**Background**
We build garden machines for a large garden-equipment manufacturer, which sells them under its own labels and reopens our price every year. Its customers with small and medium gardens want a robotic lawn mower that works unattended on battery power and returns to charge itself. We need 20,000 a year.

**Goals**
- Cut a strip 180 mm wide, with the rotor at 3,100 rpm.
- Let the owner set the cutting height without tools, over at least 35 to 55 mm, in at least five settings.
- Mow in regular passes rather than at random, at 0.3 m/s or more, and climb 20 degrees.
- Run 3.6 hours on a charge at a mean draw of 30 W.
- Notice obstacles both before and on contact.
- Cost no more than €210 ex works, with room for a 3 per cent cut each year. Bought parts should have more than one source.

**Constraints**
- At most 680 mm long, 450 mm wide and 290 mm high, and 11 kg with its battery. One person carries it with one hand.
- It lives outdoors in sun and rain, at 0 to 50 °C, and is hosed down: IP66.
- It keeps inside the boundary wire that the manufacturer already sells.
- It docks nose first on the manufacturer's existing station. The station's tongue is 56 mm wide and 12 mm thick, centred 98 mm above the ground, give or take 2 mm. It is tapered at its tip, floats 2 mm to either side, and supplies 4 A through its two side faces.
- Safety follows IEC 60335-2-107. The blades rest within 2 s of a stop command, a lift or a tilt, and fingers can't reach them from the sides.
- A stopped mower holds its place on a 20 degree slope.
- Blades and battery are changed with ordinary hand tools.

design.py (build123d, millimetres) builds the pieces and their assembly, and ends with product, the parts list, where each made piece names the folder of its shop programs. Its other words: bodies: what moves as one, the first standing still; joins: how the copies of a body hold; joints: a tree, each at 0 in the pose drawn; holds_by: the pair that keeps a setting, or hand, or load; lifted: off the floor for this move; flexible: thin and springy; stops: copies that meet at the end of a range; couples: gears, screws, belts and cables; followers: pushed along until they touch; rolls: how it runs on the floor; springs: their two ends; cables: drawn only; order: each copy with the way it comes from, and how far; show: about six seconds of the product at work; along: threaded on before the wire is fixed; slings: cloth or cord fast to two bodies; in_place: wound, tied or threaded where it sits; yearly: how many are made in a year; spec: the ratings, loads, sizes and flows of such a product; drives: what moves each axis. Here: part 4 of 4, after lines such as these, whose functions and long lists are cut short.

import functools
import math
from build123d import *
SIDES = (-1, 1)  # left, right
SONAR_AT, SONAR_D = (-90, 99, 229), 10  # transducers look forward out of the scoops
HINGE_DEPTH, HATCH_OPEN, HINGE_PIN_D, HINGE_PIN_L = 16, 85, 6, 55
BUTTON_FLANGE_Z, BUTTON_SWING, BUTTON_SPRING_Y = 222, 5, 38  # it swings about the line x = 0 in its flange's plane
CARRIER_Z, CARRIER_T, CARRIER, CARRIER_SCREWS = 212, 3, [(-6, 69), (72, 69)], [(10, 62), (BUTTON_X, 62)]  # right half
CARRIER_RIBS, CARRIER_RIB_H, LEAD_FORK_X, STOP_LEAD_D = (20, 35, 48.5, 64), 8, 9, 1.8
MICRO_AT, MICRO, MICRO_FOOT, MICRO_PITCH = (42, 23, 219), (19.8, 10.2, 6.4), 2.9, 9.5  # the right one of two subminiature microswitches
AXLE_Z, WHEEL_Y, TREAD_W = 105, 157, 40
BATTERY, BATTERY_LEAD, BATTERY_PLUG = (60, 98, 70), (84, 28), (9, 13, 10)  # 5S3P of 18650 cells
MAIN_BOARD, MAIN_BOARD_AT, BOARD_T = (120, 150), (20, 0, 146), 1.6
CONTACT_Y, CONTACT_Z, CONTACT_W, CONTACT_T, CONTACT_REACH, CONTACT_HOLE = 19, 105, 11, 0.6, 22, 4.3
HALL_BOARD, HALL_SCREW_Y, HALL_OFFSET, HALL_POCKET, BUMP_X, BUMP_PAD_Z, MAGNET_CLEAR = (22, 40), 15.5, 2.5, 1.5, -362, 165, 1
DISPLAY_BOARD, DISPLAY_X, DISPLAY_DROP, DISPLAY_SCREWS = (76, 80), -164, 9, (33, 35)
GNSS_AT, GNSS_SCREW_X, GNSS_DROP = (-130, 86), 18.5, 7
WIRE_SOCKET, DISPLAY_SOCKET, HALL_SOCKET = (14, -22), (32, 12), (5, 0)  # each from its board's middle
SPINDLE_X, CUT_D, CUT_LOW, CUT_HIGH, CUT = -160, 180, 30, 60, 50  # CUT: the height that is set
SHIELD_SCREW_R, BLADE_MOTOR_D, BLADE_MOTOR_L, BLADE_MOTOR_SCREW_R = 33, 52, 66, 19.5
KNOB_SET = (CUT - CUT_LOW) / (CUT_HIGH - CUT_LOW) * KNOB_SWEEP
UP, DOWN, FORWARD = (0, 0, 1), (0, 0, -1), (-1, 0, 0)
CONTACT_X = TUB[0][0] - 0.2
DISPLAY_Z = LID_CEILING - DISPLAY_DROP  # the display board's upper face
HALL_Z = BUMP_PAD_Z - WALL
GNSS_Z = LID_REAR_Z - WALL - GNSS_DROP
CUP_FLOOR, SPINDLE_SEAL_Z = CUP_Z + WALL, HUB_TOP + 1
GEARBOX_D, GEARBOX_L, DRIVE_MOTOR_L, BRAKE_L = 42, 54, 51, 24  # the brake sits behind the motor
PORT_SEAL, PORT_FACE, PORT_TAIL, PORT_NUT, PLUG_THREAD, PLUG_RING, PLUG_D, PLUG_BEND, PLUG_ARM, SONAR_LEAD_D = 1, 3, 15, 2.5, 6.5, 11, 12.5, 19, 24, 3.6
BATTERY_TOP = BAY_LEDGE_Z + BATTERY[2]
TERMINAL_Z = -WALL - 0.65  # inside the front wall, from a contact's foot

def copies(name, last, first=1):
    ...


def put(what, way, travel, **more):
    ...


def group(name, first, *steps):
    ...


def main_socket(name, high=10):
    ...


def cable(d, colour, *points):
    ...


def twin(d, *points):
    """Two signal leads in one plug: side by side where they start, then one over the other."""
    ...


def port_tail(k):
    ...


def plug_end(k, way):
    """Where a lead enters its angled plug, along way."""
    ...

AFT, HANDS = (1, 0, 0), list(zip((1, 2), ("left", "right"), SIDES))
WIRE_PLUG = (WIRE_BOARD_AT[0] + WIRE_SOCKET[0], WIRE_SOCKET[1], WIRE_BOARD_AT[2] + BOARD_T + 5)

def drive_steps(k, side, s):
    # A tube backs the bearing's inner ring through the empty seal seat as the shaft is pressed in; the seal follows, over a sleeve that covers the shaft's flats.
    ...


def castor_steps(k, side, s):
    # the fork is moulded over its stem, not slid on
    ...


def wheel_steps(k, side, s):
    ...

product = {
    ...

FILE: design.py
    "rolls": {"along": list(FORWARD), "wheels": [wheel for k, side, _ in HANDS for wheel in ([f"{side} drive", f"Tyre-{k}"], [f"{side} castor", *copies("Castor wheel half", 2 * k, 2 * k - 1)])]},
    "drives": [*[{"joint": f"{side} drive", "by": [f"Drive gearbox-{k}", f"Drive shaft-{k}"], "rated": 3.5, "peak": 7, "speed": 191} for k, side, _ in HANDS],
               {"joint": "spindle", "by": ["Blade motor-1", "Blade spindle-1"], "rated": 0.18, "peak": 0.25, "speed": 18600}],
    # Rails: the pack gives 15 to 21 V through a 10 A fuse, and the controller keeps its current under 8 A.
    #   It takes 4 A from the two nose contacts through a fuse, a diode, a shunt and the charge switch, which only the controller closes, by the pack's thermistor.
    #   5 V, 1 A from the main board's step-down converter, fed by pack or station and started by the power key or by docking: motor Hall sensors, satellite receiver, ultrasonic sensors.
    #   3.3 V, 0.5 A from its regulator: controller, radio, inertial sensor, display, stop switches, wire sensor and Hall sensor boards.
    # Left and right gearmotor (1.4 A, limited to 2.8 A): bridges U4 and U5 (40 V, 8 A), each by a 10-core lead with its three Hall lines and its brake, released at 15 V and then held off at 7.5 V.
    # Blade motor (5 A, limited to 7 A, held to 3100 rpm by its Hall sensors): bridge U6 by a 3-core lead, its Hall sensors and thermistor by a 6-core lead. Each bridge reports its current, and brakes its motor.
    # Stop button: it opens two closed switches, each on a 2-core lead of its own. If either is open the controller brakes; half a second later a latch, which only
    #   the START key resets, cuts the drive of all three motors and the wheel brakes' current, and shorts the motors: the blades stop, and the brakes' springs hold the wheels on a slope.
    # Bump: the Hall sensor board under the shell's magnet, by two 2-core leads. Lift sensors and wire coils: the wire sensor board, by two 4-core leads.
    # Display and keys: two 4-core leads in one plug. Satellite receiver and each ultrasonic sensor: a 4-core lead. Sonar and stop leads cross the lid in sealed M8 sockets.
    "cables": [
        *[cable(4, "black rubber", ((-GEARBOX_D / 2, s * 36, AXLE_Z), FORWARD), ((-58, s * 42, 134), UP), ((-58, s * 42, 158), UP), main_socket(f"{side} motor")) for _, side, s in HANDS],
        # The blade motor's leads hang in loops behind the cam, which pay out as the cutter goes down.
        cable(4, "#c8641e rubber", ["cutter", [SPINDLE_X + 8, -14, CUT + CUP_FLOOR + BLADE_MOTOR_L], list(UP)], ((-121, -16, 184.2), AFT), ((-104, -19, 184), (1, -0.5, -0.2)), ((-76, -39, 170), AFT),
              ((-47, -15, 177), (1, 0.6, 0)), main_socket("blade motor", 12)),
        cable(3, "#2858b0 rubber", ["cutter", [SPINDLE_X + 8, -6, CUT + CUP_FLOOR + BLADE_MOTOR_L], list(UP)], ((-120, -7, 183.8), AFT), ((-103, 1, 183), (1, 1, -0.4)), ((-77, 21, 160), AFT),
              ((-46, 12, 173), AFT), main_socket("blade halls")),
        cable(4.5, "#b82424 rubber", ((*BATTERY_LEAD, BATTERY_TOP + BATTERY_PLUG[2]), UP), ((96, 42, 160), (0.5, 1, 0.3)), ((88, 70, 166), (-1, 0.6, 0.2)), ((64, 56, 175), (-0.3, -1, 0.1)),
              ((62, 38, 175), (0, -1, 0)), main_socket("battery", 12)),  # its loop lets the pack down out of the bay
        cable(2.4, "#b82424 rubber", ((CONTACT_X - TERMINAL_Z + 2, CONTACT_Y + 13, CONTACT_Z), (0, 1, 0)), ((-385, 64, 114), (1, 1, 0)), ((-352, 100, 122), (1, 1, 0)), ((-310, 110, 124), AFT),
              ((-90, 108, 126), AFT), ((-20, 100, 154), (1, 0, 0.5)), ((36, 84, 174), (1, -0.6, 0)), main_socket("charge", 12)),
        cable(2.4, "black rubber", ((CONTACT_X - TERMINAL_Z + 2, -CONTACT_Y - 13, CONTACT_Z), (0, -1, 0)), ((-383, -44, 108), AFT), ((-372, -30, 112), (0, 1, 0)), ((-372, 62, 116), (0.3, 1, 0)), ((-350, 98, 118), (1, 1, 0)),
              ((-310, 110, 120), AFT), ((-90, 108, 122), AFT), ((-20, 100, 150), (1, 0, 0.5)), ((36, 82, 170), (1, -0.6, 0)), main_socket("charge", 12)),
        *twin(2.6, (WIRE_PLUG, AFT), ((-262, -50, 141), (1, -1, 0)), ((-200, -84, 147.5), AFT), ((-90, -78, 164), AFT), ((-24, -70, 171), AFT), main_socket("wire")),
        # The lid's leads have loops: they are plugged into the main board with the lid held 160 mm over the tub.
        *twin(1.8, ((BUMP_X + HALL_SOCKET[0] + 4, 0, HALL_Z - BOARD_T - 3), AFT), ((-318, 14, 150), (1, 1, 0)), ((-282, 44, 149), (1, 0.3, 0)), ((-256, 20, 149), (0.1, -1, 0)), ((-244, -40, 150), (0.5, -1, 0)),
              ((-200, -76, 153), AFT), ((-90, -72, 172), AFT), ((-2, -68, 177), AFT), main_socket("bump")),
        *twin(2.6, ((DISPLAY_X + DISPLAY_SOCKET[0] + 4, DISPLAY_SOCKET[1], DISPLAY_Z - BOARD_T - 3), AFT), ((-92, 30, 184), (1, 0.5, -0.3)), ((-58, 38, 177), AFT), ((0, 24, 176), AFT), ((30, 24, 176), AFT),
              ((42, 37, 176), (0, 1, 0)), ((26, 50, 176), FORWARD), ((-2, 56, 175), (-1, 1, -0.3)), main_socket("display")),
        cable(2.6, "#d8d8d0 rubber", ((*GNSS_AT, GNSS_Z - BOARD_T - 2.5), DOWN), ((-144, 84, 156), (-1, 0, -0.3)), ((-172, 84, 152), FORWARD), ((-184, 96, 152), (0, 1, 0)), ((-170, 107, 153), AFT),
              ((-112, 88, 160), (1, -0.4, 0.1)), ((-60, 77, 172), AFT), ((2, 76, 175), (1, -0.2, 0)), main_socket("gnss")),
        *[cable(2.6, "#d8d8d0 rubber", port_tail(k - 1), ((-40, s * 102, 160), (1, s * 0.3, 0)), ((20, s * 109, 158), AFT), ((70, s * 107, 156), AFT), ((84, s * 94, 156), (0, -s, 0)),
                ((70, s * 81, 157), FORWARD), ((40, s * 84, 160), (-1, 0, 0.5)), ((31, s * 77, 172), (0, -s, 0.3)), main_socket(f"{side} sonar")) for k, side, s in HANDS],
        cable(2.6, "#d8d8d0 rubber", port_tail(2), ((-14, 0, 163.5), AFT), ((40, 4, 170), AFT), ((84, 2, 172), (1, -0.3, 0)), ((100, -22, 172), (0, -1, 0)), ((86, -46, 172), (-1, -0.6, 0)),
              ((58, -60, 172), (-1, -0.7, 0)), main_socket("stop")),
        # The shell's leads have loops too: their plugs are screwed on before it is set down on its posts.
        *[cable(SONAR_LEAD_D, "black rubber", ((SONAR_AT[0] + 14, s * SONAR_AT[1], SONAR_AT[2]), AFT), ((-40, s * 108, 222), (1, s * 0.1, -0.4)), ((20, s * 108, 204), (1, 0, -0.2)),
                ((42, s * 91, 197), (0, -s, 0)), ((22, s * 75, 196), FORWARD), ((-8, s * 88, 201), (-1, s * 0.6, 0.1)), plug_end(k - 1, FORWARD)) for k, _, s in HANDS],
        *[cable(STOP_LEAD_D, "black rubber", ((MICRO_AT[0], s * (MICRO_AT[1] - MICRO[0] / 2), MICRO_AT[2] - 1), (0, -s, 0)), ((28, s, CARRIER_Z + 3), FORWARD), ((-6, s, CARRIER_Z + 3), FORWARD),
                ((-17 - s, -14, 214), (0, -1, -0.2)), ((-8, -42, 197 + s), (1, -0.5, -0.3)), ((30, -36, 194 + s), (1, 0.7, 0)), ((44, 0, 194 + s), (0, 1, 0)), ((24, 42, 194 + s), (-1, 0.7, 0)),
                ((-14, 50, 199 + s), (-1, -0.3, 0.2)), plug_end(2, (0, -1, 0))) for s in SIDES],
    ],
    "order": [
        # Each lead is plugged in as its unit goes in
        {"put": ["Tub-1"]}, put(copies("Door insert", 6), DOWN, 15), *[put(f"Vent plug-{k}", (0, s, 0), 12) for k, _, s in HANDS],
        *[put(copies(name, 2), FORWARD, 35) for name in ("Contact O-ring", "Charge contact", "Contact sealing washer", "Contact screw")],
        *[put(copies(name, 2), AFT, 12) for name in ("Ring terminal", "Contact spring washer", "Contact nut")],
        put("Height cam-1", UP, 70), put("Height pinion-1", UP, 60), put(copies("Cam washer", 3), UP, 50), put(copies("Cam screw", 3), UP, 50),
        group("cutter", "Motor cup-1", put("Spindle seal-1", DOWN, 12), put(["Blade motor-1", "Blade spindle-1"], UP, 120),
              put(copies("Motor sealing washer", 4), DOWN, 15), put(copies("Motor screw, thread lock", 4), DOWN, 25),
              put("Blade hub-1", DOWN, 25), put("Spindle screw, thread lock-1", DOWN, 20), put("Hub set screw, thread lock-1", AFT, 20)),
        put("@cutter", UP, 145), put("Cam ring-1", UP, 45), put(copies("Ring screw", 2), UP, 20), put("Bellows-1", DOWN, 70), {"put": ["Bellows tie-1"], "in_place": "tied"},
        put("Blade shield-1", DOWN, 30), put(copies("Shield screw", 3), DOWN, 30),
        *[step for hand in HANDS for step in drive_steps(*hand) + castor_steps(*hand)],
        put("Front guard-1", DOWN, 100), put(copies("Guard screw", 6), DOWN, 60),
        put(["Main board-1", "Wire sensor board-1"], UP, 40), put(copies("Board screw", 8), UP, 25), put("Main seal-1", UP, 20),
        group("display", "Display board-1", put("Display-1", UP, 10)),
        group("lid", "Chassis lid-1", put([*copies("Post insert", 4), "Display window-1"], UP, 20), put(["Ball plunger body-1", "Ball plunger ball-1"], UP, 20),
              put("Keypad-1", DOWN, 70), put("@display", DOWN, 65), put(copies("Display screw", 4), DOWN, 60), put(["Hall sensor board-1", "Satellite receiver-1"], DOWN, 50),
              put(copies("Sensor screw", 4), DOWN, 50), put(copies("Panel socket seal", 3), UP, 10), put([*copies("Panel socket", 2), "Stop panel socket-1"], UP, 20), put(copies("Panel socket nut", 3), DOWN, 50)),
        put("@lid", UP, 90), put(copies("Lid screw", 14), UP, 25), put("Knob O-ring-1", UP, 20), put("Height knob-1", UP, 20), put("Knob screw-1", UP, 25),
        *[put([f"Post foot-{k}", f"Post rubber-{k}", f"Post head-{k}"], UP, 25) for k in range(1, 5)], put(copies("Ball stud", 4), UP, 12),
        group("battery", "Battery-1", put("Battery pad-1", UP, 10)), put("@battery", DOWN, 95), put("Battery strap-1", DOWN, 20), put(copies("Strap screw", 2), DOWN, 25),
        group("door", "Battery door-1", put("Door gasket-1", UP, 10)), put("@door", DOWN, 10), put(copies("Door screw", 6), DOWN, 20),
        group("disc", "Blade disc-1", put(copies("Blade insert", 3), DOWN, 12), put(copies("Blade", 3), DOWN, 10), put(copies("Blade screw, thread lock", 3), DOWN, 15)),
        put("@disc", DOWN, 25), put(copies("Disc screw, thread lock", 3), DOWN, 20),
        group("grip", "Hatch grip-1", put(copies("Catch magnet", 4, 3), DOWN, 8)), group("hatch", "Hatch-1", put("@grip", DOWN, 12)),
        group("carrier", "Button carrier-1", *[put([f"Stop switch-{k}", f"Stop switch lever-{k}"], UP, 20) for k, _, _ in HANDS], put(copies("Switch screw", 4), FORWARD, 16)),
        group("deck", "Rear deck-1", put("Stop button-1", DOWN, 40), put(copies("Button spring", 2), DOWN, 30), put("@carrier", DOWN, 35), put(copies("Carrier screw", 4), DOWN, 25), put(copies("Post socket", 4, 3), DOWN, 20)),
        group("top", "Shell-1", put(copies("Catch magnet", 2), UP, 15), put("Bumper-1", DOWN, 20), put(copies("Bumper screw", 2), DOWN, 40),
              put(copies("Ultrasonic sensor", 2), AFT, 8), put([*copies("Post socket", 2), "Bump magnet-1"], DOWN, 20), put("@deck", UP, 120), put(copies("Deck screw", 6), DOWN, 25),
              put("Left arch trim-1", (0, -1, 0), 10), put("Right arch trim-1", (0, 1, 0), 10), put("@hatch", UP, 30),
              *[put(f"Hinge pin-{k}", (0, s, 0), HINGE_PIN_L + 1) for k, _, s in HANDS], put(copies("Hinge washer", 2), DOWN, 15), put(copies("Hinge screw", 2), DOWN, 20)),
        *[put([f"Cable plug-{k}", f"Cable plug ring-{k}"], UP, 15) for k, _, _ in HANDS], put(["Stop cable plug-1", "Stop cable plug ring-1"], UP, 15), put("@top", UP, 170),
        *[step for hand in HANDS for step in wheel_steps(*hand)],
    ],
    "show": [
        {"move": {"hatch": 80}, "seconds": 0.7}, {"move": {"height knob": -KNOB_SET}, "seconds": 0.9}, {"move": {"hatch": 0}, "seconds": 0.6},
        {"move": {"roll": 450, "spindle": 3600}, "seconds": 1.6, "steady": True},
        {"move": {"roll": 0, "spindle": 7200, "left swivel.turn": 180, "right swivel.turn": -180}, "seconds": 1.6, "steady": True},
        {"move": {"stop": BUTTON_SWING}, "seconds": 0.3}, {"move": {"stop": 0}, "seconds": 0.3},
    ],
    "spec": {"size": [612, 402, 259], "grams": 10200, "volts": 18.5, "watts": 30, "run_hours": 3.6, "ip": 66, "use": "outdoor", "celsius": [0, 50], "rpm": 3100},
}
